**Background**

Pathology laboratories stain thin tissue sections on glass slides by dipping them in a fixed series of reagents and rinses. By hand this is slow, uneven, and exposes staff to xylene and alcohol. We need a benchtop automatic slide stainer that runs timed programs unattended. We expect to build 200 a year.

**Goals**

- At least 28 liquid stations, four or more with running water, and at least two heated drying places.
- Batches of at least 15 slides (ISO 8037-1, 76 × 26 × 1 mm), using no more than 1 L of reagent per station.
- At least 120 slides an hour on a program of 20 moves.
- Air at 60 °C or more around drying slides; melted wax is caught and removable.
- Loading and unloading while the machine runs, without opening the main enclosure.
- Any daily opening or pulling takes one hand and at most 25 N.

**Constraints**

- Closed: 1350 mm wide, 850 mm deep, 800 mm high. A shelf hangs 1200 mm above the bench.
- Dry mass at most 160 kg.
- 230 V through an IEC C14 inlet, at most 400 W.
- Water to 6 bar from a G3/4 hose; at least 0.8 L/min per rinse, at most 6 L/min in all. Gravity drain into a 25 mm hose.
- Exhaust into a 90 mm hose; air enters the openings at 0.4 m/s or more.
- A power failure must neither drop slides nor leave water running. A blocked drain must not flood the machine.
- Spills are contained and kept off electrical parts. Outside surfaces are wiped with 70% ethanol.
- A coverslipper may dock at the left. It needs a side opening 165 mm wide and 235 mm high near the front, and two M4 fixings 50 mm apart on the floor inside.
- The maker is an instrument builder with sheet-metal, welding, machining, finishing and assembly shops. Outside suppliers offer moulding, casting, forming, printing, extrusion, electronics and catalogue motion parts.

## Design

**What the slides ask for**

A batch of 20 slides at 4.5 mm pitch fits a tank 144 × 64 mm. Filled with 0.85 L it wets most of each slide. The arm then carries little, about 5 N. The hard parts are reach, solvent vapour, and water close to electronics.

**Thirty-two tanks on one bench**

Six columns at 170 mm and four rows at 69 mm give 24 stations. Two drawers hold four tanks each, which makes 32. The five rear stations right of the first column have running water. Three ovens stand at the right front.

| Choice | Taken | Rejected, and why |
|---|---|---|
| Layout | grid with a three-axis arm | One ring: even 28 × 69 mm needs an inner radius of 307 mm; with tanks 162 mm long over their ears it is 939 mm across, against 850 |
| Arm | cantilever from a rear rail | Bridge on two rails: the front rail crosses the access opening |
| Lift | screw of 8 mm lead, with brake | 2 mm lead: 62 s of lifting per move at 300 rpm, so fewer than 60 slides an hour |
| Hood hinge | 400 mm behind the front | At the rear edge, y = 650: the pull bar rises to about 1285 mm at 75°, into the shelf |
| Base | 3 mm floor with tubes welded on top | 10 mm plate adds about 41 kg and passes 160 kg |

**Carrying a basket without swing or drop**

Belts drive X and Y. The hook's slots take the hanger's flat bar to its full height, so the basket can swing by only about 3°. A lift of 140 mm puts the basket's underside at 319 mm. Hangers standing in tanks reach 307 mm, so it passes 12 mm above them. The 8 mm lead can run back under load, so a power-off brake holds the screw.

The Y beam is a 20 × 40 mm aluminium bar. With about 20 N of head 472 mm out, it sinks 20 × 472³ / (3 × 69,000 × 106,667) = 0.10 mm. The X rail bolts through a steel seat and the bulkhead into a 40 × 40 × 5 mm tube. The seat is milled after welding, because weld distortion would otherwise pass into the rail.

**Loading past a closed hood**

A drawer opens 210 mm. The back of its rear tank then lies 40 mm in front of the panel, while the hood's pull bar reaches 31 mm, so a basket lifts straight out. A magnet holds the drawer shut, and a sensor keeps the arm away from it while it is out.

The hood is one curved sheet of powder-coated aluminium, 2 mm thick. Steel ribs join its pull bar to the brackets, so hand force bypasses the thin sheet. Two 150 N gas springs carry it. Opening it cuts the motors' supply.

**Running water beside 24 V**

Water enters each wash tank from below, rises past the slides and leaves over a weir. A fifth of 5 L/min through a 5 mm nozzle runs at 0.85 m/s and could well up 37 mm, well below the rim. The basin's floor falls 1.5° to the back and 0.6° to the left, where the sump sits. A dam in front of the wash tanks keeps back 2.1 L of spilt reagent, which would otherwise run to the drain; it is mopped up through the tanks' holes. The valve shuts without current, and a level sensor closes it if the drain blocks. A splash wall separates valve and pipes from the electronics.

**Drying among solvents**

Each oven has a 70 W cartridge in a 12 mm aluminium plate, 210 W in all. A fan feeds room air from under the machine into the ovens' case, which keeps vapour away from the heaters. The air rises through 33 holes in each plate. A sealed cut-out opens at 110 °C. A baffle leads the air round the wax tray and up to the slides, and both lift out together. A fume fan draws cabinet air through carbon to the exhaust spigot.

**Materials and processes at 200 machines**

| Pieces | Material | Process and what it asks |
|---|---|---|
| Cabinet, floor, bulkhead | steel DC01, 2–3 mm | laser, bend, weld, powder; clinch nuts give threads in thin sheet |
| Deck, basin, drawer trays, hook | stainless 316, 2 mm | laser, bend, TIG where joined, passivate; torch access |
| Arm plates | stainless 304, 3–4 mm | laser, bend |
| Rail beam, rail seat | steel S235 | sawn stock; 2 mm left on the seat for milling |
| Y beam, hot plates | aluminium 6061-T6 | saw, mill, drill; through bore to push out a spent heater |
| Reagent tanks, baskets | PBT-GF30 | injection moulding; 5,400 tanks a year repay a tool; draft, even walls |
| Wash tanks | PP | injection moulding; they meet mainly water |
| Hood | aluminium 6061-T6, 2 mm | laser, roll, powder; curved one way only |
| Trims | polyurethane | cast; open back, 4 mm walls |
| Drip pans | HDPE | vacuum forming; 4° draft |
| Oven guard | phenolic laminate | milled; round inside corners |
| Nozzles, sump, bar posts | stainless | turned; the sump is also milled |

**What is bought**

Rails, belts, motors, drawer slides, gas springs, sensors, fans, carbon cassette, valve, touchscreen, 350 W supply and the mains inlet with its switch are catalogue parts.

**Building from the floor up**

Floor, feet, drawer slides and trays come first, then basin and pipes. The bulkhead arrives with supply, controller, fume box and X rail fitted. Deck and tanks follow, so the arm can be lined up on them. Then come side panels, valve, front and screen, ovens, drawer fronts, roof and trims. Hood and rear cover close the machine.

**Checking the brief**

| Target | Verdict |
|---|---|
| Stations | met: 32, five with water, and three ovens |
| Batch and reagent | met: 20 slides, 0.85 L |
| 120 slides/h | to be tested: four 154 mm strokes at 40 mm/s take 15.4 s, two 850 mm crossings at 200 mm/s take 8.5 s; about 150 slides/h before acceleration |
| 60 °C at the slides | to be tested; estimate 70 °C with plates at 95 °C. The 210 W can warm room air by 50 K only up to 12.5 m³/h; at the fan's open 21 m³/h it would gain 30 K, so the flow through the plates has to be measured, and the floor's air slots narrowed if it is more |
| Wax | met: the tray lifts out |
| Loading while running | met: two drawers |
| 25 N by hand | missed at the basket's hanger, which takes two hands to unclip; a stand must replace the second hand, and how it grips the basket and stays on the bench has to be worked out. Beads 0.8 mm high would take an estimated 26 N; with 0.1 mm of play, the hanger's 0.7 mm beads take 26 × 0.6 / 0.7 = 22 N, to be tested with a full basket; drawer (estimate 20 N), wash tank off its O-ring (guess 22 N) and hood (16 N) to be tested |
| Closed size | met: about 1187 × 729 × 717 mm, over inlet cap, screen, spigot and hinges |
| Shelf at 1200 mm | met: 1044 mm with the hood open |
| 160 kg | met: 138 kg |
| 230 V, C14, 400 W | met: 340 W; the stronger fume fan may add 60 W at most |
| Water flow | 5 L/min total, met; an even 1 L/min per tank is to be tested; the 2.2 mm emptying hole takes about 0.62 × 3.8 × 1.38 × 0.06 = 0.2 L/min of it, so the hole must shrink if less than 0.8 L/min passes the slides |
| 6 bar, G3/4, 25 mm drain | met: the valve is rated 10 bar, and the open nozzles keep the pressure behind it low |
| Exhaust hose and 0.4 m/s | 89 mm spigot fits; speed to be tested, estimate 0.45 m/s with drawers shut; missed with one open: drawer and side opening take 0.12 × 0.4 × 3,600 = 173 m³/h and the ovens' fan blows in up to 21, too much for a 210 m³/h fan behind carbon, so a stronger one is needed, to be chosen once the carbon's resistance at 194 m³/h is known; both drawers open would take 0.2 × 0.4 × 3,600 = 288 m³/h, so a lock, still to be worked out, must keep one shut |
| Power failure, blocked drain | met: lift brake, to be ordered for more than the load's 10 N × 8 mm / 2π = 13 N mm; spring-closed valve; level sensor at 155 mm, after which the wash tanks' last 4 L raise the basin's water by about 31 mm, as the tanks hanging in it fill half its area; that is still far below its edge at 230 mm |
| Spills | missed in part: the four left-hand tanks hang over bare floor, wiped through the side opening; a drip pan holds 2 L, while a drawer's four tanks hold 3.4 L; an open drawer's tanks hang over the bench; the basin's dam keeps back two tanks' worth, but more than that, or what spreads over the deck to the weirs, still reaches the drain. Each drawer needs a 3.4 L pan that travels with it, its rim raised round the tanks, and the left-hand tanks a pan that leaves the side opening free. Catch, drawer sensor and the bar that holds them must move out of the travelling pans' way |
| Ethanol wiping | met for the hood: it is powder-coated aluminium, since acrylic takes soapy water only; at 3.6 kg it weighs no more than 5 mm acrylic. Not shown for the polyurethane trims: a paint that bears 70% ethanol must be specified for them and tried |
| Coverslipper | met: side opening 165 × 235 mm and floor plate tapped M4 twice, 50 mm apart |

Three trade-offs remain. The metal hood gives no view in. The fixed roof covers the rear wash tanks, so they lift and then come forward over the others. Lifting takes most of each move and limits the slide rate.

The model that follows lacks the stand, the stronger fan, the drawer lock and the pans called for above; I won't release it without them.

design.py (build123d, millimetres) builds the pieces and their assembly, and ends with product, the parts list, where each made piece names the folder of its shop programs. Its other words: bodies: what moves as one, the first standing still; joins: how the copies of a body hold; joints: a tree, each at 0 in the pose drawn; stops: copies that meet at the end of a range; loops: pins that close a linkage; couples: gears, screws, belts and cables; followers: pushed along until they touch; springs: their two ends; order: each copy with the way it comes from, and how far; show: about six seconds of the product at work; in_place: wound, tied or threaded where it sits; carries: the load of its use; yearly: how many are made in a year; spec: the ratings, loads, sizes and flows of such a product; harnesses: wires and cables with their ends, holds and runs, cut to length; fills: oil, gas, sand, potting or vacuum in a vessel, not drawn. Part 1 of 4:

FILE: design.py
import math
from functools import cache

from build123d import *


# Cabinet: x from its middle, y back from the front panel, z up from the bench
T = 2  # sheet of the cabinet and the wet parts
BOTTOM, TOP, DEPTH = 65, 705, 660
HALF, SIDE = 540, 578  # half width between the trims, and over the side panels
ARCH, INSET = 240, 32  # radius of hood and trims; the side panel's edge lies so far inside it
SPRING = TOP - ARCH  # where the arch begins
FLOOR_T = 3
FLOOR = BOTTOM + T + FLOOR_T
FRONT_TOP, SILL_TOP, SILL_DEPTH = 373, 86, 84
WALL = 588  # wet face of the bulkhead
FOOT_X, FOOT_INSET = 527, 45
FOOT_PLATE_T, HINGE_PLATE_T = 12, 8
POST_Z0, POST_Z1 = FLOOR + FOOT_PLATE_T + 2, FRONT_TOP - 27
PORT = [(48, 316, 6), (213, 316, 6), (213, 137, 6), (260, 137, 6), (260, 81, 6), (48, 81, 6)]  # transfer port
TRIM_WALL = 4
TRIM_OUT = 48  # how far a trim stands out beside the hood
# Trim sections: crest out, crest drop, shoulder out, shoulder in, width on the side panel
TRIM_ARCH = (19, 0, 45, 28, 58)
TRIM_LEG = {BOTTOM: (42, 0, 47.5, 8, 38), 135: (38, 0, 47, 11.5, 38), 143: (37.5, 0, 47, 12, 46),
            312: (28, 0, 46, 20.5, 47), 320: (27.5, 0, 46, 21, 56), SPRING: TRIM_ARCH}
TRIM_TOP = {ARCH: TRIM_ARCH, 595: (29, 0, 46, 24, 51), 612: (38, 12, 47, 24, 51), DEPTH: (41, 13, 47, 24, 50)}

# Hood
HOOD_T, HOOD_HALF, HOOD_BOTTOM, HOOD_OPEN, RIB_T = 2, 538, 376, 75, 3
HINGE_X, HINGE_Y, HINGE_Z, HINGE_PITCH = 450, 400, TOP + 6, 36
BAR_D, BAR_L, BAR_Y, BAR_Z, POST_X, POST_SINK = 12, 1002, -25, 387, 460, 8
POST_L = -BAR_Y - BAR_D / 2 + 1.5
STRUT_X, STRUT_TOP, STRUT_FOOT = 526, (338, 675), (246, 543)  # ball studs
STOP_Y, STOP_Z = 358, 640  # where the open hood's brackets meet their stops
STRUT_L, STRUT_RISE = 245, 9
STRUT_SHUT = math.dist(STRUT_TOP, STRUT_FOOT)

# Drawers and screen
DRAWER_X = (-272, 98)
DRAWER_W, DRAWER_Z0, DRAWER_Z1, DRAWER_TRAVEL = 368, 100, 340, 210
FRAME_W, FRAME_Y, SLIDE_Y, SLIDE_L, SLIDE_T, SLIDE_Z = 364, 16, 4, 215, 12.7, 210
PAN_L, PAN_Y0, PAN_Y1, PAN_TOP, PAN_WALL = 334, 30, 219, 126, 1.9
TRAY_HALF = FRAME_W / 2 - T - SLIDE_T
HANDLE_PITCH, HANDLE_Z, HANDLE_D, HANDLE_OUT, HANDLE_POST, HANDLE_PIN = 88, 326, 12, 24, 10, 8
SCREEN_X, SCREEN_Z, SCREEN_W, SCREEN_H, SCREEN_T, SCREEN_OFF = 431, 208, 290, 222, 20, 18
MOUNT, MOUNT_WALL = 90, 3

# Stations
RIM, DECK, TANK_H = 277, 249, 149
TANK_L, TANK_W, TANK_WALL, EAR, NOTCH, NOTCH_FLAT = 144, 64, 2.5, 9, 6, 1.1
SLOT_PLAY, GUIDE_X, GUIDE_GAP = 1.2, 35, 41
WASH_H, WASH_GRIP, WASH_EAR, SOCKET_D, SOCKET_L, WEIR_W, WEIR_DROP = 109, 10, 6, 12.3, 14, 60, 12
COLUMNS = [-480 + 170 * k for k in range(6)]
ROWS = [270 + 69 * k for k in range(4)]
DECK_FRONT, DECK_X0, DECK_X1 = 224, -568, 470
DECK_RIBS = [DECK_X0 + 8] + [(a + b) / 2 for a, b in zip(COLUMNS[1:], COLUMNS[2:])]  # the basin's walls carry the other webs
TRAY_PLACES = [(x, y) for y in (70, 138) for x in (-83, 83)]
OVEN_X, OVEN_ROWS = COLUMNS[-1], (74, 132, 190)
OVEN_L, OVEN_W, OVEN_WALL, WELL_H, PLATE_T, SPACER_H, SPACER_X = 150, 50, 4, 108, 12, 12, 38
HEATER_D, HEATER_L, CUTOUT_Y, PROBE_Y, SPACER_D, SPACER_BORE = 6, 125, 16, -17, 20, 4.5
AIR_HOLE, AIR_PITCH, AIR_GRID = 3, (5, 15), (11, 3)
HEATER_Y = -AIR_PITCH[1] / 2  # the cartridge lies between two rows of air holes, under the basket's whole length
CASE_X0, CASE_X1, CASE_Y0, CASE_Y1, CASE_LIP, GUARD_T, FLARE = 286, 502, 43, 221, 14, 12, 5
WAX_T, WAX_DAM, WAX_LIFT, BAFFLE_H = 1, 8, 4, 20.5
BAFFLE_L, BAFFLE_W = OVEN_L - 2 * OVEN_WALL - 1, OVEN_W - 2 * OVEN_WALL - 1
WELL_TOP = RIM - GUARD_T
PLATE_Z = WELL_TOP - WELL_H - PLATE_T
STAND_TOP = PLATE_Z - SPACER_H
SLOTS, SLOT_PITCH, SLOT_W, SLOT_SPAN = 20, 4.5, 1.6, 26.6  # for slides to ISO 8037-1, 76 x 26 x 1
BASKET_H, BASKET_WALL, BASKET_DROP, LEG_X, LEG_W, LEG_GUIDE = 36, 2.4, 98, 55.5, 5, 20
HANGER_BAR = 24  # underside of the hanger's bar above the rim

BASIN_X0, BASIN_X1, BASIN_Y0, BASIN_Y1, BASIN_Z = -404, 464, DECK_FRONT - T, 522, 105
FALL_LEFT, FALL_BACK = 0.6, 1.5  # degrees by which the basin's floor falls to the sump
DAM_Y, DAM_TOP = 442, 128  # between the last reagent tanks and the wash tanks, as high as the tanks' undersides
BEARER, BEARER_L, BEARER_ROWS = 30, 970, (290, 440)
BEARER_TOP = FLOOR + BEARER
MANIFOLD, MANIFOLD_WALL, MANIFOLD_L, NOZZLE_SEAT, FEED_BORE, FEED_THREAD = 25, 3, 795, 8, 9, 11
FEED_X, FEED_Z, FEED_D, FEED_L, G14, G34 = -270, 132.5, 15, 130, 13.157, 26.441  # G1/4 and G3/4, ISO 228
DRAIN_X, DRAIN_Z, DRAIN_D, DRAIN_BORE, DRAIN_L, DRAIN_START, HOSE_BORE = -360, 88, 28, 22, 189, 16, 25
SUMP_Y, SUMP_TOP, SUMP_D, SUMP_H, SUMP_BORE, SUMP_DEPTH, STRAINER_SEAT, STRAINER_DROP = 486, 107.5, 45, 36, 34, 30, 40, 2
PIPE_PLAY = 0.3  # of the holes that pipes and sump are welded into
LEVEL_X, LEVEL_Z = -225, 155  # between two weirs
VALVE_X, VALVE_Y, VALVE_Z, VALVE_L = -515, 634, 119, 82
SPLASH_X, SPLASH_TOP = -190, 215  # the splash wall parts valve and pipes from the dry bay

# Arm: its pieces are drawn from the middle of the hook, which stands raised over the tank at its home
HOOK_X, HOOK_Y = COLUMNS[0], ROWS[-1]
BACK_OUT, STROKE, OVERRUN = 11, 154, 14
SPARE, Z_SPARE = 5, 2  # travel between the last working places and the buffers
X_ENDS, Y_ENDS = (COLUMNS[0] - SPARE, COLUMNS[-1] + SPARE), (TRAY_PLACES[0][1] - SPARE, ROWS[-1] + BACK_OUT + SPARE)
# Guides: rail length, width, height, pitch, hole, counterbore, its depth; carriage length, width, top, gap, holes along and across, thread, its depth
X_GUIDE = (940, 20, 17.5, 60, 6, 9.5, 8.5), (77.5, 44, 30, 4.6, 36, 32, 5, 6)
Y_GUIDE = (490, 15, 10, 40, 3.5, 6, 4.5), (58.8, 32, 16, 4, 25, 25, 3, 4)
Z_GUIDE = (210, 12, 8, 25, 3.5, 6, 4.5), (45.4, 27, 13, 3, 20, 20, 3, 3.5)
BEAM_X, BEAM_Z, BEAM_W, BEAM_H, BEAM_Y0 = 74, 510, 20, 40, 28
BEAM_LEFT, BEAM_RIGHT = BEAM_X - BEAM_W / 2, BEAM_X + BEAM_W / 2
RAIL_BEAM, RAIL_BEAM_WALL, RAIL_BEAM_R, RAIL_BEAM_L = 40, 5, 7.5, 1136
SADDLE_T, MAST_T = 4, 3
SEAT_L, SEAT_W, SEAT_BAR, SEAT_T, SEAT_OFF = 970, 40, 6, 4, 4
RAIL_Z = BEAM_Z - 3  # the Y chain's loop passes over the X carriage
SADDLE_Y = WALL - SEAT_T - X_GUIDE[1][2] - SADDLE_T
MAST_X = BEAM_LEFT - Y_GUIDE[1][2] - MAST_T
CHEEK_X = MAST_X - Z_GUIDE[1][2]
Y_BLOCK, Z_RAIL_Y, Z_BLOCK, SCREW_X = 13, 46, 510, 12
HOOK_TOP, MOTOR_Z = 537, 559
X_MID, Y_MID = sum(X_ENDS) / 2 + BEAM_X, sum(Y_ENDS) / 2 + Y_BLOCK
BELT_Z, BELT_OFF, BELT_ROOT, BELT_BACK, BELT_LEAD, SCREW_LEAD = 467, 13, 5.4, 6.8, 40, 8
X_WHEELS, Y_WHEELS = (-460, 520), (48, 525)  # idler, motor
X_CLAMP, X_TOW, Y_CLAMP, Y_TOW, Y_TIE = 61, 87, 10, 44, 14  # middles of the tabs that take belts and chains
CHAIN_R, CHAIN_H, CHAIN_W, X_CHAIN_Y, SHELF_Z = 28, 15, 24, WALL - 15, 355
CHAIN_RISE = 2 * CHAIN_R + CHAIN_H + 1
SENSOR_L, SENSOR_GAP = 45, 2.5  # set by the thread; a 4 mm sensor is sure to 3.2

# Dry bay
FUME_X0, FUME_X1, FUME_Z0, FUME_Z1, FUME_BACK = -535, 240, 544, 680, DEPTH - 6
FILTER_X, FILTER_Z, FILTER_L, FILTER_H, FILTER_T, FILTER_RIM, GASKET_T = -75, 627, 600, 90, 30, 8, 2
FUME_FAN, OVEN_FAN = (92, 38, 82.5), (50, 15, 40)  # side, depth, pitch of the holes
FAN_X, FAN_Z, FAN_T = -478, (FUME_Z0 + FUME_Z1) / 2, FUME_FAN[1]
FAN_HOLE, FAN_SINK = 3.4, 6.72  # ISO 10642 M3
DUCT_D, DUCT_L = 89, 37  # spigot for an exhaust hose of 90 bore
SUPPLY_X, SUPPLY_Z, INLET_Y, INLET_Z, EARTH_X, EARTH_Z = 350, 380, 625, 250, 480, 225
BOARD_X, BOARD_Z, BOARD_L, BOARD_W, BOARD_T, STANDOFF = 130, 255, 180, 120, 1.6, 10
BOARD_HOLES = [(x, y) for x in (-85, 0, 85) for y in (-55, 55)]
CABLE_HOLE, CABLE_HOLES = 14, [(110, 375), (490, 118), (530, 118)]

# Switch of the mains inlet: in each pole a sprung plunger sits in the vee of a contact blade and throws it over centre
ROCKER_TILT, POLES, POLE_W, TRUNNION_D, TRUNNION_L, SWITCH_PLAY = 9, (-3.5, 3.5), 4, 1.2, 16, 0.1
PLUNGER_D, PLUNGER_REACH, STEM_L = 2.4, 8, 6.5  # from the rocker's pivot to the centre of the nose, and to the end of its guide
CLICK_WIRE, CLICK_D, CLICK_COILS, CLICK_RATE, CLICK_FREE, CLICK_FITTED, CLICK_SEAT = 0.3, 2.3, 7, 1.27, 7, 4.5, 1  # the plunger's spring, and its seat above the pivot
BLADE_T, BLADE_VEE, CONTACT_X, CONTACT_D, CONTACT_H = 0.8, math.radians(30), 5.5, 2, 0.5
BLADE_H = (PLUNGER_D / 2 + BLADE_T) / math.sin(BLADE_VEE)  # from its knife edge to the centre of the nose
BLADE_TILT = math.degrees(math.asin(PLUNGER_REACH * math.sin(math.radians(ROCKER_TILT)) / BLADE_H))
BLADE_DROP = PLUNGER_REACH * math.cos(math.radians(ROCKER_TILT)) + BLADE_H * math.cos(math.radians(BLADE_TILT))

X, Y, Z = Vector(1, 0, 0), Vector(0, 1, 0), Vector(0, 0, 1)
UP, DOWN = (Align.CENTER, Align.CENTER, Align.MIN), (Align.CENTER, Align.CENTER, Align.MAX)
BOTH, CUT = (-1, 1), Mode.SUBTRACT


def at(point, out, along=None):
    """A place whose z points along out."""
    return Plane(point, x_dir=along or (Y if abs(out.X) > 0.5 else X), z_dir=out).location


def seats(out, points):
    return [at(p, out) for p in points]


def grid(place, dx, dy, lift=0):
    return [place * Pos(i * dx / 2, j * dy / 2, lift) for i in BOTH for j in BOTH]


def within(frames, places):
    return [f * p for f in frames for p in places]


def behind(places, depth):
    """Seats for nuts on the far side of a sheet."""
    return within(places, [Pos(0, 0, -depth) * Rot(180, 0, 0)])


def rail_seats(guide):
    length, _, high, pitch, _, _, sink = guide[0]
    n = int((length - 20) / pitch) + 1
    return [Pos(pitch * (k - (n - 1) / 2), 0, high - sink) for k in range(n)]


# Places of the units
ARM, HEAD = Pos(HOOK_X, 0, 0), Pos(HOOK_X, HOOK_Y, 0)
DRAWERS = [Pos(x, 0, 0) for x in DRAWER_X]
FEET = [Pos(s * FOOT_X, y, 0) for s in BOTH for y in (FOOT_INSET, DEPTH - FOOT_INSET)]
OVENS = [Pos(OVEN_X, y, PLATE_Z) for y in OVEN_ROWS]
GUARD = Pos(OVEN_X, 0, RIM)
WASH_PLACES = [(x, ROWS[-1]) for x in COLUMNS[1:]]
DECK_PLACES = [(x, y) for y in ROWS for x in COLUMNS]
TANK_PLACES = [p for p in DECK_PLACES if p not in WASH_PLACES] + [(d + x, y) for d in DRAWER_X for x, y in TRAY_PLACES]
BASKET_TANKS = (19, 20, 23, 3, 5, 7, 10, 14)
BASKETS = [Pos(HOOK_X, HOOK_Y, RIM + STROKE - OVERRUN)] + [Pos(*p, RIM) for p in [TANK_PLACES[k] for k in BASKET_TANKS] + WASH_PLACES[1::2] + [(OVEN_X, OVEN_ROWS[1])]]
GLASS_SLIDES = within(BASKETS[:2], [Pos(SLOT_PITCH * (k - (SLOTS - 1) / 2), 0, 4 - BASKET_DROP) for k in range(SLOTS)])[:SLOTS + 1]
NOZZLES = [Pos(x, y, FEED_Z + MANIFOLD / 2) for x, y in WASH_PLACES]
HINGES = [Pos(s * HINGE_X, HINGE_Y, HINGE_Z) for s in BOTH]
STRUT_WAY = Vector(0, *STRUT_FOOT) - Vector(0, *STRUT_TOP)
STRUT_TOPS, STRUT_FEET = ([at((s * STRUT_X, *p), -s * X, STRUT_WAY) for s in BOTH] for p in (STRUT_TOP, STRUT_FOOT))
SLIDES = [at((s * (FRAME_W / 2 - T), SLIDE_Y, SLIDE_Z), -s * X) for s in BOTH]
SCREEN, SCREEN_GROMMET = seats(-Y, [(SCREEN_X, y, SCREEN_Z) for y in (-SCREEN_OFF, 0)])
X_RAIL, X_BLOCK = seats(-Y, [(x, WALL - SEAT_T, RAIL_Z) for x in (X_MID, BEAM_X)])
Y_RAIL, Y_CARRIAGE = at((BEAM_LEFT, Y_MID, BEAM_Z), -X), at((BEAM_LEFT, Y_BLOCK, BEAM_Z), -X)
Z_RAIL, Z_CARRIAGE = at((MAST_X, Z_RAIL_Y, Z_BLOCK - STROKE / 2), -X, Z), at((MAST_X, Z_RAIL_Y, Z_BLOCK), -X, Z)
X_IDLER, X_PULLEY = seats(-Y, [(x, WALL, BELT_Z) for x in X_WHEELS])
Y_IDLER, Y_PULLEY = seats(-X, [(BEAM_RIGHT, y, BELT_Z) for y in Y_WHEELS])
X_MOTOR, Y_MOTOR = (p * Pos(0, 0, -t) * Rot(0, 0, -90) for p, t in ((X_PULLEY, T), (Y_PULLEY, MAST_T)))
PULLEYS = [X_MOTOR * Pos(0, 0, T), ARM * Y_MOTOR * Pos(0, 0, MAST_T)]
Z_MOTOR = at((SCREW_X, Z_RAIL_Y, MOTOR_Z), -Z, -X)
FAN, BLOWER = at((FAN_X, FUME_BACK - T - FAN_T, FAN_Z), Y, -X), Pos(OVEN_X, OVEN_ROWS[1], FLOOR)
CASSETTE = at((FILTER_X, WALL, FILTER_Z), -Y)
SUPPLY = at((SUPPLY_X, WALL + T, SUPPLY_Z), Y)
INLET, PIVOT = at((SIDE, INLET_Y, INLET_Z), X), Pos(0, 14, 2)
ROCKER, KNIFE_EDGES = INLET * PIVOT * Rot(0, -ROCKER_TILT, 0), [PIVOT * Pos(0, y, -BLADE_DROP) for y in POLES]
PLUNGERS, CLICK_SPRINGS = ([ROCKER * Pos(0, y, z) for y in POLES] for z in (-PLUNGER_REACH, CLICK_SEAT - CLICK_FITTED))
BLADES = [INLET * edge * Rot(0, BLADE_TILT, 0) for edge in KNIFE_EDGES]
EARTH = at((EARTH_X, WALL + T, EARTH_Z), Y)
BONDS = [at((530, WALL + T, 165), Y, Z), at((SIDE - T, INLET_Y, 165), -X, Z), at((400, DEPTH - T, 200), -Y)]  # earth studs of bulkhead, right panel and rear cover
BOARD = at((BOARD_X, WALL + STANDOFF, BOARD_Z), Y, -X)
LEVEL = at((LEVEL_X, BASIN_Y1 - T, LEVEL_Z), -Y)
VALVE, ELBOW = at((VALVE_X, VALVE_Y, VALVE_Z), -X), at((FEED_X, VALVE_Y, FEED_Z), -Y)
BASIN, SUMP = Pos(BASIN_X0, 0, BASIN_Z) * Rot(0, -FALL_LEFT, 0), Pos(DRAIN_X, SUMP_Y, SUMP_TOP)
DRAIN = at((DRAIN_X, SUMP_Y + DRAIN_START, DRAIN_Z), Y)
GROMMETS = seats(-Y, [(x, WALL, z) for x, z in CABLE_HOLES])
SPLASH_GROMMET, FAN_GROMMET, OVEN_GROMMET = at((LEVEL_X, 615, SPLASH_TOP), Z), at((-400, 639, FUME_Z0), -Z), at((484, CASE_Y1, 84), Y)
MAGNET, DRAWER_SENSOR = at((0, FRAME_Y, 114), -Y), at((120, T + SENSOR_GAP, 110), -Y)
X_SENSOR = at((X_ENDS[0] + X_TOW, SADDLE_Y + SADDLE_T + SENSOR_GAP, 445), -Y)
Y_SENSOR = at((MAST_X + MAST_T + SENSOR_GAP, Y_ENDS[1] + 2, BELT_Z + 13), -X)
Z_SENSOR = at((CHEEK_X + 2.5, Z_RAIL_Y - Z_GUIDE[1][1] / 2 - SENSOR_GAP, Z_BLOCK + 12), Y, Z)  # the carriage passes it sideways
HOOD_SENSOR = at((POST_X - 13, 15, FRONT_TOP), Z)  # flush, so that the falling hood can't strike it
SENSORS = [X_SENSOR, ARM * Y_SENSOR, HEAD * Z_SENSOR, HOOD_SENSOR, *within(DRAWERS, [DRAWER_SENSOR])]
SENSOR_GRIPS = [33.5, 36.5, 34, 2, 13.5, 13.5]  # from the sensing face to the lock nut
X_BUFFERS = [X_RAIL * Pos(s * (X_ENDS[1] - X_ENDS[0] + X_GUIDE[1][0] + 10) / 2, 16, 0) for s in BOTH]
Y_BUFFERS = [Y_RAIL * Pos(s * (Y_ENDS[1] - Y_ENDS[0] + Y_GUIDE[1][0] + 10) / 2, -13.5, 0) for s in BOTH]
Z_BUFFERS = [Z_RAIL * Pos(s * (STROKE + 2 * Z_SPARE + Z_GUIDE[1][0] + 10) / 2, -11.5, 0) for s in BOTH]

SIDE_SCREWS = {s: seats(-Z, [(s * 562, y, BOTTOM) for y in (100, 330, 550)]) + seats(s * X, [(s * SIDE, WALL - 12, 273)]) for s in BOTH}
WALL_SCREWS = seats(Z, [(x, WALL - 13, FLOOR + T) for x in (-460, -160, 120, 440)])
ROOF_SCREWS = seats(Z, [(s * 558, y, TOP - INSET + T) for s in BOTH for y in (430, 560)]) + seats(Z, [(x, WALL + 14, TOP) for x in (-450, 0, 450)])
FRONT_SCREWS = seats(-Y, [(s * 558, INSET - T, z) for s in BOTH for z in (130, 300)]) + seats(-Z, [(x, 15, BOTTOM) for x in (-480, 0, 480)])
REAR_SCREWS = seats(Y, [(s * 564, DEPTH, z) for s in BOTH for z in (160, 400, 640)] + [(s * 180, DEPTH, TOP - 14) for s in BOTH])
DECK_SCREWS = seats(-Y, [(x, BASIN_Y0, DECK - 11) for x in (-330, -30, 240)] + [(x, WALL - T, DECK + 12) for x in (-520, -170, 250, 450)])
STAND_SCREWS = grid(at((OVEN_X, OVEN_ROWS[1], BOTTOM + T), -Z), 90, 158)
GUARD_SCREWS = seats(Z, [(x, CASE_Y0 - 8, RIM) for x in (310, 470)] + [(CASE_X1 - 13, (a + b) / 2, RIM) for a, b in zip(OVEN_ROWS, OVEN_ROWS[1:])])
BLOWER_SCREWS = grid(BLOWER, OVEN_FAN[2], OVEN_FAN[2], OVEN_FAN[1])
VALVE_LUGS = seats(X, [(-11, s * 20, 44) for s in BOTH])
FUME_SCREWS = seats(Y, [(x, WALL + 2 * T, FAN_Z + s * 40) for x in (FUME_X0 - 11, FUME_X1 + 11) for s in BOTH])
SUPPLY_SCREWS = grid(at((SUPPLY_X, WALL, SUPPLY_Z), -Y), 150, 50)
SCREEN_SCREWS = grid(at((SCREEN_X, T, SCREEN_Z), Y), 75, 75)  # VESA 75
FAN_SCREWS = grid(FAN, FUME_FAN[2], FUME_FAN[2], FAN_T + T)
FAN_NUTS = behind(FAN_SCREWS, FAN_T + T)
BOARD_SCREWS = [BOARD * Pos(x, y, BOARD_T) for x, y in BOARD_HOLES]
STANDOFFS = [BOARD * Pos(x, y, -STANDOFF) for x, y in BOARD_HOLES]
BOSS_R = ARCH - 43
TRIM_BOSSES = [(43, 345), (ARCH - BOSS_R * math.cos(math.pi / 6), SPRING + BOSS_R / 2), (ARCH, SPRING + BOSS_R), (530, SPRING + BOSS_R)]
TRIM_TOE = (15, 93)
TRIM_SCREWS = {s: seats(-s * X, [(s * (SIDE - T), *p) for p in TRIM_BOSSES] + [(s * (HALF - T), *TRIM_TOE)]) for s in BOTH}
ROOF_HINGE_SCREWS, HOOD_HINGE_SCREWS = (within(HINGES, [Pos(i * HINGE_PITCH / 2, s * HINGE_PITCH / 2, -1) for i in BOTH]) for s in (1, -1))
HOOD_SCREWS = seats(Z, [(s * x, 290, TOP + 1) for s in BOTH for x in (420, 500)])
BAR_SCREWS = seats(Y, [(s * POST_X, HOOD_T + T, BAR_Z) for s in BOTH])
CABINET_RAIL_HOLES, DRAWER_RAIL_HOLES = (37, 187), (62, 162)
FRAME_SCREWS = within(SLIDES, [Pos(x, 0, 1.2) for x in CABINET_RAIL_HOLES])
TRAY_SCREWS = within(SLIDES, [Pos(x, 0, SLIDE_T + T) for x in DRAWER_RAIL_HOLES])
HANDLE_SCREWS = seats(Y, [(s * HANDLE_PITCH / 2, 2 * T, HANDLE_Z) for s in BOTH])
FRONT_STUDS = seats(Y, [(s * 130, T, 272) for s in BOTH])
OVEN_SCREWS = seats(-Z, [(s * SPACER_X, 0, -SPACER_H - T) for s in BOTH])
HEATER, CUTOUT, PROBE = seats(X, [(OVEN_L / 2, y, PLATE_T / 2) for y in (HEATER_Y, CUTOUT_Y, PROBE_Y)])
PLATE_TAPS, PLATE_THREAD = [CUTOUT, PROBE, *seats(-Z, [(s * SPACER_X, 0, 0) for s in BOTH])], 7.5
BAR_TAPS, BAR_THREAD = seats(Y, [(0, BAR_D / 2, s * POST_X) for s in BOTH]), 8
HEATER_SCREW = at((OVEN_L / 2 - 4, HEATER_Y, -1), -Z)
X_RAIL_SCREWS, Y_RAIL_SCREWS, Z_RAIL_SCREWS = (within([p], rail_seats(g)) for p, g in ((X_RAIL, X_GUIDE), (Y_RAIL, Y_GUIDE), (Z_RAIL, Z_GUIDE)))
SADDLE_SCREWS, MAST_SCREWS, HOOK_SCREWS = (grid(p, *g[1][4:6], g[1][2] + t) for p, g, t in ((X_BLOCK, X_GUIDE, SADDLE_T), (Y_CARRIAGE, Y_GUIDE, MAST_T), (Z_CARRIAGE, Z_GUIDE, T)))
X_MOTOR_SCREWS, Y_MOTOR_SCREWS, Z_MOTOR_SCREWS = (grid(p, 31, 31, t) for p, t in ((X_MOTOR, T), (Y_MOTOR, MAST_T), (Z_MOTOR, MAST_T)))  # NEMA 17
BEAM_SCREWS = seats(Y, [(BEAM_X + 2, SADDLE_Y + SADDLE_T, BEAM_Z + dz) for dz in (-12, 0, 12)])
MOTOR_PLATE_SCREWS = seats(X, [(BEAM_RIGHT + MAST_T, Y_WHEELS[1] - dy, BEAM_Z + 8) for dy in (20, 2)])
IDLER_PLATE_SCREWS = seats(X, [(BEAM_RIGHT + MAST_T, Y_WHEELS[0], BEAM_Z + s * 10) for s in BOTH])
X_BELT_CLAMP = Pos(X_CLAMP, WALL - BELT_OFF, BELT_Z - BELT_ROOT)
Y_BELT_CLAMP = Pos(BEAM_RIGHT - BELT_OFF, Y_CLAMP, BELT_Z - BELT_ROOT) * Rot(0, 0, 90)
X_CLAMP_SCREWS, Y_CLAMP_SCREWS = (within([p], seats(-Z, [(0, s * 6, BELT_ROOT - BELT_BACK - t) for s in BOTH])) for p, t in ((X_BELT_CLAMP, SADDLE_T), (Y_BELT_CLAMP, MAST_T)))
NUT_SCREWS = seats(-Z, [(SCREW_X, Z_RAIL_Y + s * 8, HOOK_TOP - T) for s in BOTH])
X_CHAIN = at((sum(X_ENDS) / 2 + X_TOW, X_CHAIN_Y, SHELF_Z), Z, -X)
Y_CHAIN = at((BEAM_X, sum(Y_ENDS) / 2 + Y_TOW, BEAM_Z + BEAM_H / 2), Z, Y)
X_CHAIN_SCREWS, Y_CHAIN_SCREWS = (within([p], [Pos(0, s * 4, 1) for s in BOTH]) for p in (X_CHAIN, Y_CHAIN))
PULLEY_SCREW = at((-7, 0, 5), -X)

# Clinch nuts: hole, body and height of each size, and their seats by the sheet that holds them
CLINCH = {3: (4.2, 6.3, 1.5), 4: (5.4, 7.9, 2), 5: (6.4, 8.7, 2)}
FRAME_NUTS = behind(FRAME_SCREWS, 1.2 + T)
CLINCH_NUTS = {
    "Floor-1": behind(SIDE_SCREWS[-1][:3] + SIDE_SCREWS[1][:3] + WALL_SCREWS + FRONT_SCREWS[4:], T + FLOOR_T),
    **{f"{side} panel-1": behind([p for p in ROOF_SCREWS + FRONT_SCREWS + REAR_SCREWS if s * p.position.X > HALF], 2 * T) for s, side in zip(BOTH, ("Left", "Right"))},
    "Bulkhead-1": behind(SIDE_SCREWS[-1][3:] + SIDE_SCREWS[1][3:] + DECK_SCREWS[3:] + ROOF_SCREWS[4:] + FUME_SCREWS, 2 * T),
    "Roof-1": behind(REAR_SCREWS[6:], 2 * T),
    **{f"Drawer frame-{k}": within([drawer], FRAME_NUTS) for k, drawer in enumerate(DRAWERS, 1)},
}
CLINCHED = [(sheet, seat) for sheet, places in CLINCH_NUTS.items() for seat in places]
HOOD_NUTS = sorted(behind(HOOD_HINGE_SCREWS, 5 + HOOD_T + MAST_T) + behind(HOOD_SCREWS, 1 + HOOD_T + MAST_T), key=lambda seat: seat.position.X)
SHELF_NUTS = behind(X_CHAIN_SCREWS, 1 + T)


def mounts(on, out, along, body=Pos(), **points):
    return {name: (on, body * at(p, out, along)) for name, p in points.items()}


# Mounts for cable ties: what each sticks on, and its place
BACK, BEAM_TOP = WALL + T, BEAM_Z + BEAM_H / 2
TIES = {
    **mounts("Bulkhead-1", Y, Z, mains1=(505, BACK, 310), mains2=(505, BACK, 375), earth=(EARTH_X, BACK, 340), motor1=(190, BACK, 385)),
    **mounts("Bulkhead-1", Y, X, dc1=(430, BACK, 300), dc2=(275, BACK, 300), motor2=(260, BACK, BELT_Z), motor3=(430, BACK, BELT_Z),
             water1=(-10, BACK, 230), water2=(-145, BACK, 255), water3=(-300, BACK, 195), water4=(-440, BACK, 195),
             fan1=(-20, BACK, 300), fan2=(-170, BACK, 370), fan3=(-330, BACK, 445), oven1=(255, BACK, 165), oven2=(430, BACK, 165),
             front1=(200, BACK, 110), front2=(460, BACK, 90)),
    **mounts("Rail beam-1", Y, Z, fan4=(-400, BACK + RAIL_BEAM, BEAM_Z + 5)),
    **mounts("Bearer-2", Z, Y, oven3=(490, BEARER_ROWS[1], BEARER_TOP), front3=(535, BEARER_ROWS[1], BEARER_TOP)),
    **mounts("Bearer-1", Z, Y, oven4=(486, BEARER_ROWS[0], BEARER_TOP), front4=(535, BEARER_ROWS[0], BEARER_TOP)),
    **mounts("Floor-1", Z, Y, front5=(535, 135, FLOOR), **{f"well{k}": (484, y + 5, FLOOR) for k, y in enumerate(OVEN_ROWS, 1)}),
    **mounts("Front panel-1", Y, X, front6=(470, T, 125), front7=(345, T, 110)),
    **mounts("Front panel-1", Y, Z, hood=(POST_X - 13, T, 290)),
    **mounts("Sill-1", Z, X, sill1=(250, 70, SILL_TOP), sill2=(60, 70, SILL_TOP), sill3=(-120, 70, SILL_TOP)),
    **mounts("Chain shelf-1", Z, X, X_CHAIN, shelf=(-22, 0, 0)),
    **mounts("Motor-2", -X, Y, ARM * Y_MOTOR, arm1=(-21.15, 0, -30)),
    **mounts("Beam-1", X, Y, ARM, arm2=(BEAM_RIGHT, 420, BEAM_Z), arm3=(BEAM_RIGHT, 280, BEAM_Z)),
    **mounts("Beam-1", Z, X, ARM * Y_CHAIN, beam=(-22, 0, 0)),
}


def prism(axis, outline, start, end):
    """An outline of (u, v) or (u, v, corner radius), extruded along X, Y or Z."""
    plane = Plane.YZ.offset(start) if axis == X else Plane.XZ.offset(-start) if axis == Y else Plane.XY.offset(start)
    with BuildPart() as body:
        with BuildSketch(plane) as sketch:
            Polygon(*[p[:2] for p in outline], align=None)
            for u, v, radius in (p for p in outline if len(p) == 3):
                fillet(sketch.vertices().sort_by_distance((u, v, 0))[0], radius)
        extrude(amount=end - start, dir=axis)
    return body.part


def bent(axis, line, start, end, t=T, r=None):
    """Sheet folded along a line; the metal lies to the left of the line."""
    points, near, far = [Vector(p) for p in line], [], []
    lefts = [Z.cross(b - a).normalized() for a, b in zip(points, points[1:])]
    for p, before, after in zip(points, lefts[:1] + lefts, lefts + lefts[-1:]):
        turn = round(before.cross(after).Z)
        q = p + (before + after) * t / (1 + before.dot(after))
        near.append((p.X, p.Y, (r or t) + t * (turn > 0))[:2 + abs(turn)])
        far.append((q.X, q.Y, (r or t) + t * (turn < 0))[:2 + abs(turn)])
    return prism(axis, near + far[::-1], start, end)


def block(x0, x1, y0, y1, z0, z1, mode=Mode.ADD):
    with Locations(((x0 + x1) / 2, (y0 + y1) / 2, (z0 + z1) / 2)):
        Box(abs(x1 - x0), abs(y1 - y0), abs(z1 - z0), mode=mode)


def rod(d, z0, z1, mode=Mode.ADD):
    with Locations((0, 0, (z0 + z1) / 2)):
        Cylinder(d / 2, abs(z1 - z0), mode=mode)


def holes(d, places, depth=12):
    with Locations(*places):
        Cylinder(d / 2, depth, align=DOWN, mode=CUT)


def hexagon(flats, z0, z1):
    with BuildPart() as body:
        with BuildSketch(Plane.XY.offset(z0)):
            RegularPolygon(flats / 2, 6, major_radius=False)
        extrude(amount=z1 - z0)
    return body.part


def turned(outline):
    """An outline of (diameter, z), revolved about Z."""
    with BuildPart() as body:
        with BuildSketch(Plane.XZ):
            Polygon(*[(d / 2, z) for d, z in outline], align=None)
        revolve(axis=Axis.Z)
    return body.part


def tube(w, h, wall, length, r=None):
    """Rectangular tube along Z, or round if h is None."""
    with BuildPart() as body:
        with BuildSketch():
            for less, mode in ((0, Mode.ADD), (wall, CUT)):
                RectangleRounded(w - 2 * less, h - 2 * less, (r or 2 * wall) - less, mode=mode) if h else Circle(w / 2 - less, mode=mode)
        extrude(amount=length)
    return body.part


def slots(place, lengths, wide=5, pitch=9):
    with BuildPart() as body:
        with BuildSketch(Plane(place)):
            for k, length in enumerate(lengths):
                with Locations((0, pitch * (k - (len(lengths) - 1) / 2))):
                    SlotOverall(length, wide)
        extrude(amount=4, both=True)
    return body.part


# Base
def make_floor():
    edge, corner = SIDE - 5, HALF - 4
    with BuildPart() as floor:
        add(prism(Z, [(-corner, 5), (corner, 5), (corner, 38, 2), (edge, 38), (edge, DEPTH - 5), (-edge, DEPTH - 5), (-edge, 38), (-corner, 38, 2)], BOTTOM + T, FLOOR))
        holes(13, within(FEET, [Pos(0, 0, FLOOR)]))
        holes(6.5, [Pos(-547, 265, FLOOR)])
        holes(10, [Pos(-450, VALVE_Y - 10, FLOOR)])  # lets a leak out from behind the splash wall
        add(slots(BLOWER, (30, 44, 44, 30), 8, 11), mode=CUT)  # room air for the ovens
        holes(3, BLOWER_SCREWS, 20)
        holes(CLINCH[4][0], CLINCH_NUTS["Floor-1"])
        holes(4.5, STAND_SCREWS)
    return floor.part


def make_foot_plate():
    with BuildPart() as plate:
        with BuildSketch():
            RectangleRounded(44, 44, 4)
            Circle(6, mode=CUT)
        extrude(amount=FOOT_PLATE_T)
    return plate.part


def make_dock_plate():
    with BuildPart() as plate:
        with BuildSketch():
            RectangleRounded(64, 90, 2)
            with GridLocations(0, 50, 1, 2):
                Circle(2, mode=CUT)
        extrude(amount=FLOOR_T)
    return plate.part


def make_sill():
    x0, x1 = DRAWER_X[0] - DRAWER_W / 2 - 3, DRAWER_X[1] + DRAWER_W / 2 + 3
    with BuildPart() as sill:
        add(bent(X, [(SILL_DEPTH, FLOOR), (SILL_DEPTH, SILL_TOP), (5, SILL_TOP), (5, FLOOR)], x0, x1))
        holes(3.4, [Pos(x, 42, SILL_TOP) for x in (-430, -415)])
    return sill.part


def make_bearer():
    return tube(BEARER, BEARER, T, BEARER_L)


def make_drawer_frame():
    half, back = FRAME_W / 2, SLIDE_Y + SLIDE_L
    with BuildPart() as frame:
        add(bent(Z, [(-half, back), (-half, FRAME_Y), (half, FRAME_Y), (half, back)], FLOOR, SLIDE_Z + 20))
        add(prism(X, [(0, 0), (112, 0), (112, 102, 4), (0, 102)], -half, half), mode=CUT)  # over sill and wiring
        add(prism(X, [(0, 126), (FRAME_Y + 8, 126, 2), (FRAME_Y + 8, RIM), (0, RIM)], -half, half), mode=CUT)  # the tanks pass
        holes(CLINCH[4][0], FRAME_NUTS)
        holes(4.5, [MAGNET])
        holes(8, [DRAWER_SENSOR], 20)
    return frame.part


def pan_shape(wall=0, above=0):
    """A drip pan's outside, or with wall its inside. It stands on the floor, and its apron reaches over the sill."""
    with BuildPart() as shape:
        with BuildSketch(Plane.XY.offset(PAN_TOP)) as rim:
            with Locations((0, (PAN_Y0 + PAN_Y1) / 2)):
                RectangleRounded(PAN_L - 2 * wall, PAN_Y1 - PAN_Y0 - 2 * wall, 12 - wall)
        extrude(rim.sketch, PAN_TOP - FLOOR - wall, dir=-Z, taper=4)
        step = SILL_DEPTH + wall
        add(prism(X, [(0, 0), (step + 14, 0), (step + 2, PAN_TOP - 11 + wall, 6 + wall), (0, PAN_TOP - 8 + wall)], -PAN_L, PAN_L), mode=CUT)
        under = [edge for face in shape.faces() if face.normal_at().Z < -0.08 for edge in face.edges()]
        fillet({edge for edge in under if under.count(edge) == 1} | set(shape.edges().group_by(Axis.Z)[0]), 7 - wall)
        if above:
            extrude(rim.sketch, above, taper=-4)
    return shape.part


def make_drip_pan():  # holds 2 L
    with BuildPart() as pan:
        add(pan_shape())
        add(pan_shape(PAN_WALL), mode=CUT)
    return pan.part


# Cabinet
def side_panel(s):
    top = TOP - INSET
    with BuildPart() as panel:
        add(prism(X, [(INSET + 2 * T, BOTTOM + 2 * T), (DEPTH - 3 * T, BOTTOM + 2 * T), (DEPTH - 3 * T, top - 2 * T), (INSET + 2 * T, top - 2 * T, ARCH - INSET - 2 * T)], SIDE - T, SIDE))
        add(bent(Y, [(SIDE - 26, BOTTOM), (SIDE, BOTTOM), (SIDE, BOTTOM + 10)], 40, DEPTH - 8))
        add(bent(Y, [(SIDE, top - 10), (SIDE, top), (HALF + 6, top)], HINGE_Y + 4, DEPTH - 8))
        add(bent(Z, [(HALF + 6, INSET), (SIDE, INSET), (SIDE, INSET + 10)], POST_Z0, FRONT_TOP - 8))
        add(bent(Z, [(SIDE, DEPTH - 12), (SIDE, DEPTH - T), (SIDE - 24, DEPTH - T)], FLOOR + 2, top - 6))
        if s < 0:
            mirror(about=Plane.YZ, mode=Mode.REPLACE)
            add(prism(X, PORT, -SIDE, T - SIDE), mode=CUT)
            holes(33, [at((-SIDE, VALVE_Y, VALVE_Z), -X)], T)
            add(slots(at((-SIDE, 611, 273), -X, Z), [17]), mode=CUT)
        else:
            with Locations(INLET):
                Box(27.5, 47.5, 3 * T, mode=CUT)
        holes(4.5, SIDE_SCREWS[s] + TRIM_SCREWS[s])
        holes(CLINCH[4][0], CLINCH_NUTS["Left panel-1" if s < 0 else "Right panel-1"])
    return panel.part


def make_left_panel():
    return side_panel(-1)


def make_right_panel():
    return side_panel(1)


def make_front_panel():
    with BuildPart() as panel:
        add(bent(X, [(28, FRONT_TOP), (0, FRONT_TOP), (0, BOTTOM), (28, BOTTOM)], -HALF, HALF))
        block(DRAWER_X[0] - DRAWER_W / 2 - 2, DRAWER_X[1] + DRAWER_W / 2 + 2, 0, T, SILL_TOP, DRAWER_Z1 + 2, CUT)
        holes(4.5, FRONT_SCREWS + SCREEN_SCREWS)
        holes(CABLE_HOLE, [SCREEN_GROMMET])
        holes(8, [HOOD_SENSOR])
    return panel.part


def make_front_post():
    middle = Pos(0, 0, -(POST_Z0 + POST_Z1) / 2)
    with BuildPart() as post:
        add(bent(Z, [(HALF - 30, T), (HALF, T), (HALF, INSET - T), (SIDE - 9, INSET - T)], (POST_Z0 - POST_Z1) / 2, 0))
        holes(4.5, within([middle], FRONT_SCREWS + TRIM_SCREWS[1]))
        mirror(about=Plane.XY)
    return post.part


def make_roof():
    wing, edge = TOP - INSET + T, SIDE - 9
    with BuildPart() as roof:
        add(bent(Y, [(edge, wing), (HALF, wing), (HALF, TOP), (-HALF, TOP), (-HALF, wing), (-edge, wing)], HINGE_Y + 8, DEPTH - 8))
        add(bent(X, [(DEPTH - T, TOP - 24), (DEPTH - T, TOP), (HINGE_Y + T, TOP), (HINGE_Y + T, TOP - 24)], 14 - STRUT_X, STRUT_X - 14))
        holes(4.5, ROOF_SCREWS)
        holes(CLINCH[4][0], CLINCH_NUTS["Roof-1"])
        holes(5.5, ROOF_HINGE_SCREWS)
    return roof.part


def make_hinge_plate():
    with BuildPart() as plate:
        with BuildSketch():
            RectangleRounded(64, 22, 4)
            with GridLocations(HINGE_PITCH, 0, 2, 1):
                Circle(2.5, mode=CUT)
        extrude(amount=-HINGE_PLATE_T)
    return plate.part


def make_rear_cover():
    edge, step = SIDE - 1, TOP - INSET
    with BuildPart() as cover:
        add(prism(Y, [(-edge, BOTTOM + 2 * T), (edge, BOTTOM + 2 * T), (edge, step), (HALF, step), (HALF, TOP), (-HALF, TOP), (-HALF, step), (-edge, step)], DEPTH - T, DEPTH))
        add(bent(X, [(DEPTH - 24, BOTTOM), (DEPTH, BOTTOM), (DEPTH, BOTTOM + 10)], -HALF, HALF))
        holes(4.5, REAR_SCREWS)
        r = DRAIN_D / 2 + 2
        add(prism(Y, [(DRAIN_X - r, 0), (DRAIN_X + r, 0), (DRAIN_X + r, DRAIN_Z + r, r - 1), (DRAIN_X - r, DRAIN_Z + r, r - 1)], WALL, DEPTH), mode=CUT)
        holes(DUCT_D + 6, [at((FAN_X, DEPTH, FAN_Z), Y)])
        for z in (200, 580):  # the dry bay's cooling air
            add(slots(at((SUPPLY_X - 40, DEPTH, z), Y), [120] * 6), mode=CUT)
    return cover.part


def make_fume_box():  # the suction room behind the filter
    x0, x1, z0, z1, foot = FUME_X0, FUME_X1, FUME_Z0, FUME_Z1, BACK + T
    with BuildPart() as box:
        add(bent(Z, [(x1 + 18, foot), (x1, foot), (x1, FUME_BACK), (x0, FUME_BACK), (x0, foot), (x0 - 18, foot)], z0 + 5, z1 - 5))
        block(-SIDE, SIDE, BACK, BACK + 5, z1 - 15, z1, CUT)  # the feet pass under the side panel's flange
        add(bent(X, [(BACK, z0), (FUME_BACK, z0), (FUME_BACK, z1), (BACK, z1)], x0 + 5, x1 - 5))
        for x in (x0, x1 - T):
            block(x, x + T, BACK + 5, FUME_BACK - 5, z0 + T + 0.2, z1 - T - 0.2)
        for z in (z0, z1 - T):
            block(x0 + T + 0.2, x1 - T - 0.2, BACK, FUME_BACK - 5, z, z + T)
        add(slots(FAN * Pos(0, 0, FAN_T), (44, 68, 80, 83, 80, 68, 44), 9, 11), mode=CUT)
        with Locations(*FAN_SCREWS):
            CounterSinkHole(FAN_HOLE / 2, FAN_SINK / 2, T, 90)
        holes(4.5, FUME_SCREWS)
        holes(CABLE_HOLE, [FAN_GROMMET])
    return box.part


def make_splash_wall():
    with BuildPart() as wall:
        add(bent(Y, [(SPLASH_X, FLOOR), (SPLASH_X, SPLASH_TOP), (T + 0.5 - SIDE, SPLASH_TOP)], BACK, DEPTH - T - 0.5))
        block(-SIDE, 25 - SIDE, DEPTH - 3 * T - 0.5, DEPTH, FLOOR, SPLASH_TOP, CUT)  # for the side panel's flange
        holes(CABLE_HOLE, [SPLASH_GROMMET])
    return wall.part


def make_duct():
    return tube(DUCT_D, None, T, DUCT_L)


def make_bulkhead():
    edge = SIDE - T
    with BuildPart() as wall:
        add(bent(Z, [(edge, WALL - 22), (edge, WALL + T), (-edge, WALL + T), (-edge, WALL - 22)], FLOOR + 6, TOP - INSET - 6))
        add(bent(X, [(WALL - 24, FLOOR), (WALL + T, FLOOR), (WALL + T, TOP - 2 * T), (WALL + 24, TOP - 2 * T)], 6 - HALF, HALF - 6))
        x0, x1, top = DRAIN_X - 20, LEVEL_X + 22, LEVEL_Z + 22  # it drops over the pipes; a socket spanner reaches the level sensor's nut here
        add(prism(Y, [(x0, 0), (x1, 0), (x1, top, 6), (x0, top, 6)], WALL - 30, DEPTH), mode=CUT)
        with Locations(CASSETTE * Pos(0, 0.5, 0)):
            Box(FILTER_L + 1, FILTER_H + 1, 3 * T, mode=CUT)
        add(slots(X_IDLER, [13], 5.5), mode=CUT)  # tensions the belt
        holes(4.5, WALL_SCREWS + SUPPLY_SCREWS + [EARTH])
        holes(CLINCH[4][0], CLINCH_NUTS["Bulkhead-1"])
        holes(5.5, X_RAIL_SCREWS, 20)
        holes(3.4, X_MOTOR_SCREWS + X_BUFFERS)
        holes(22.5, [X_PULLEY])
        holes(8, [X_SENSOR], 40)
        holes(CABLE_HOLE, GROMMETS)
        holes(4.2, BOARD_SCREWS, 14)
    return wall.part


RAIL_BEAM_AT = at((-RAIL_BEAM_L / 2, WALL + T + RAIL_BEAM / 2, BEAM_Z + 5), X)


def make_rail_beam():
    with BuildPart() as beam:
        add(tube(RAIL_BEAM, RAIL_BEAM, RAIL_BEAM_WALL, RAIL_BEAM_L, RAIL_BEAM_R))
        holes(5, within([RAIL_BEAM_AT.inverse()], X_RAIL_SCREWS), 20)
    return beam.part


def make_rail_seat():  # the arm's datum: face and shoulder are milled after welding
    with BuildPart() as seat:
        with Locations((0, SEAT_OFF, -SEAT_T)):
            Box(SEAT_L, SEAT_W, SEAT_BAR, align=UP)
        block(-SEAT_L, SEAT_L, -X_GUIDE[0][1] / 2, SEAT_W, 0, SEAT_BAR, CUT)
        holes(5.5, rail_seats(X_GUIDE), 20)
        holes(3, within([X_RAIL.inverse()], X_BUFFERS))
    return seat.part


def make_chain_shelf():
    with BuildPart() as shelf:
        add(bent(X, [(WALL, SHELF_Z - 22), (WALL, SHELF_Z), (WALL - 29, SHELF_Z)], -465, 66))
        holes(CLINCH[3][0], SHELF_NUTS)
    return shelf.part


def make_filter_holder():
    x, low = FILTER_L / 2 + 2 * T, -FILTER_H / 2 - T
    return bent(Z, [(-x, 20), (-x, low), (x, low), (x, 20)], GASKET_T - FILTER_T, -T)


def make_screen_mount():
    return tube(MOUNT, MOUNT, MOUNT_WALL, SCREEN_OFF)

def trim_section(plane, sizes):
    """Across a trim: x out from the hood's edge, y in from the cabinet's outline."""
    crest, drop, out, shoulder, width = sizes
    w, land = TRIM_WALL, SIDE - HALF
    with BuildSketch(plane) as section:
        with BuildLine():
            rim = Polyline((0, drop + w), (0, drop), (crest, drop), (crest + 2, drop + 2.5))
            side = Polyline((out, shoulder), (TRIM_OUT, (shoulder + width) / 2), (TRIM_OUT - 1, width - 1), (land, width), (land, width - w), (TRIM_OUT - w, width - w - 1), (out - w, shoulder + 1.5))
            RadiusArc(rim @ 1, side @ 0, -1.6 * (rim @ 1 - side @ 0).length)
            RadiusArc(side @ 1, (crest - 2, drop + w), 1.6 * (rim @ 1 - side @ 0).length)
            Line((crest - 2, drop + w), rim @ 0)
        make_face()
    return section.sketch.face()


@cache
def make_right_trim():
    leg = {z: Plane((HALF, 0, z), x_dir=X, z_dir=Z) for z in TRIM_LEG}
    top = {y: Plane((HALF, y, TOP), x_dir=X, z_dir=Y) for y in TRIM_TOP}
    with BuildPart() as trim:
        loft([trim_section(leg[z], sizes) for z, sizes in TRIM_LEG.items()], ruled=True)
        revolve(trim_section(leg[SPRING], TRIM_ARCH), Axis((0, ARCH, SPRING), -X), 90)
        loft([trim_section(top[y], sizes) for y, sizes in TRIM_TOP.items()], ruled=True)
        add(prism(Z, [(HALF, 1), (HALF + 40, 1), (HALF + 45.5, 9), (HALF + 45.5, INSET - 1), (HALF, INSET - 1)], BOTTOM, BOTTOM + TRIM_WALL))
        add(prism(Y, [(HALF, TOP - 15), (HALF + 40, TOP - 15), (HALF + 45, TOP - 25), (HALF + 45, TOP - INSET + 1), (HALF, TOP - INSET + 1)], DEPTH - TRIM_WALL, DEPTH))
        with Locations(at((HALF + 40.5, ARCH + 1, TOP - 22), Vector(2.8, 345, 4), Vector(345, -2.8, 0))):  # the fine ridge along the top
            rod(3, 0, 345)
        with Locations(*seats(X, [(SIDE, *p) for p in TRIM_BOSSES])):
            rod(10, 0, 7.5)
        with Locations(at((HALF, *TRIM_TOE), X)):
            rod(10, 0, 45)
        holes(2.8, TRIM_SCREWS[1], 10)
    return trim.part


def make_left_trim():
    return mirror(make_right_trim(), Plane.YZ)


# Hood
def make_hood():
    with BuildPart() as hood:
        add(bent(X, [(HINGE_Y - 1, TOP), (0, TOP), (0, HOOD_BOTTOM)], -HOOD_HALF, HOOD_HALF, HOOD_T, ARCH - HOOD_T))
        fillet(hood.edges().filter_by(Axis.Y).group_by(Axis.Z)[0], 5)
        holes(5.5, HOOD_HINGE_SCREWS + HOOD_SCREWS)
        holes(4.5, BAR_SCREWS)
    return hood.part


def make_hood_rib():  # welded to bracket and striker, it carries the pull bar's load past the thin sheet
    return bent(X, [(STRUT_TOP[0] - 15, TOP - HOOD_T), (HOOD_T, TOP - HOOD_T), (HOOD_T, HOOD_BOTTOM)], -RIB_T / 2, RIB_T / 2, 20, ARCH - HOOD_T - 20)


def make_right_hood_bracket():
    under = TOP - HOOD_T
    with BuildPart() as bracket:
        add(bent(Y, [(STRUT_X + MAST_T, STRUT_TOP[1] - 12), (STRUT_X + MAST_T, under), (405, under)], 275, HINGE_Y - 5, MAST_T, 4))
        tail = [(STOP_Y, STOP_Z - 14, 3), (STOP_Y + 20, STOP_Z - 14, 3), (STOP_Y + 20, HINGE_Z + 4), (STOP_Y, HINGE_Z + 4)]  # as it hangs when open
        add(prism(X, tail, STRUT_X, STRUT_X + MAST_T).rotate(Axis((0, HINGE_Y, HINGE_Z), X), HOOD_OPEN))
        holes(CLINCH[5][0], HOOD_NUTS)
        holes(6.5, STRUT_TOPS)
    return bracket.part


def make_left_hood_bracket():
    return mirror(make_right_hood_bracket(), Plane.YZ)


def make_strut_bracket():
    foot = T + STRUT_X - (SIDE - T)
    with BuildPart() as bracket:
        add(bent(X, [(50, foot), (30, foot), (30, 0), (-30, 0), (-30, foot), (-50, foot)], -40, 40))
        holes(6.5, [Pos()])
    return bracket.part


def make_hood_stop():
    tip, top = STRUT_X - SIDE - 4, MAST_T / 2
    with BuildPart() as stop:
        add(bent(Y, [(0, -28), (0, top), (tip, top)], -60, 0, MAST_T, 4))
        add(prism(Z, [(tip, -22), (tip, -60), (-18, -60)], -top, top), mode=CUT)
    return stop.part


def make_hood_striker():
    half = STRUT_X + MAST_T - POST_X
    with BuildPart() as striker:
        add(bent(X, [(0, 10), (0, HOOD_BOTTOM - BAR_Z), (19, HOOD_BOTTOM - BAR_Z)], -half, half))
        holes(4.5, [at((0, T, 0), Y)])
    return striker.part


def make_pull_bar():
    end = BAR_L / 2
    with BuildPart() as bar:
        add(turned([(0, -end), (BAR_D - 2, -end), (BAR_D, 1 - end), (BAR_D, end - 1), (BAR_D - 2, end), (0, end)]))
        with Locations(*BAR_TAPS):
            CounterSinkHole(2, POST_SINK / 2, BAR_THREAD, 90)
            rod(3.3, -BAR_THREAD - 1.3, 0, CUT)
    return bar.part


BAR_POST = [(4.2, 0), (10, 0), (10, POST_L - 2.5), (POST_SINK - 2, POST_L - 0.5), (4.2, POST_L - 0.5)]


def make_bar_post():
    return turned(BAR_POST)


# Drawers
def make_drawer_front():
    with BuildPart() as front:
        add(bent(X, [(13, DRAWER_Z1), (0, DRAWER_Z1), (0, DRAWER_Z0), (13, DRAWER_Z0)], -DRAWER_W / 2, DRAWER_W / 2))
        holes(4.5, HANDLE_SCREWS)
    return front.part


def tank_slots(places):
    with BuildPart() as cutter:
        with BuildSketch(Plane.XY.offset(DECK)):
            with Locations(*places):
                RectangleRounded(TANK_L + SLOT_PLAY, TANK_W + SLOT_PLAY, 5)
        extrude(amount=-T)
    return cutter.part


def make_drawer_tray():
    low = SLIDE_Z - 14
    with BuildPart() as tray:
        add(bent(Y, [(TRAY_HALF, low), (TRAY_HALF, DECK), (-TRAY_HALF, DECK), (-TRAY_HALF, low)], 8, 182))
        add(bent(X, [(188, DECK - 16), (188, DECK), (2 * T, DECK), (2 * T, HANDLE_Z + 8)], -150, 150))
        add(tank_slots(TRAY_PLACES), mode=CUT)
        holes(4.5, TRAY_SCREWS + HANDLE_SCREWS)
        holes(6.5, within(FRONT_STUDS, [Pos(0, 0, T)]))
    return tray.part


HANDLE_END = [(d, (HANDLE_PITCH - HANDLE_POST) / 2 + z) for d, z in ((HANDLE_D, 0), (HANDLE_PIN - 0.15, 0), (HANDLE_PIN - 0.15, 4.5), (HANDLE_PIN - 1.15, 5), (0, 5))]
HANDLE_ROOT, HANDLE_THREAD, HANDLE_SEAT = at((HANDLE_OUT, 0, -HANDLE_POST / 2), X), 10, 6


def make_handle_post():
    with BuildPart() as post:
        with BuildSketch():
            Circle(HANDLE_D / 2)
            Rectangle(HANDLE_OUT, HANDLE_D, align=(Align.MIN, Align.CENTER))
        extrude(amount=-HANDLE_POST)
        holes(HANDLE_PIN, [Pos()], HANDLE_SEAT)
        holes(4, [HANDLE_ROOT], HANDLE_THREAD)
        holes(3.3, [HANDLE_ROOT], HANDLE_THREAD + 3)
    return post.part


def make_handle_bar():
    return turned([(d, -z) for d, z in HANDLE_END[::-1]] + HANDLE_END)
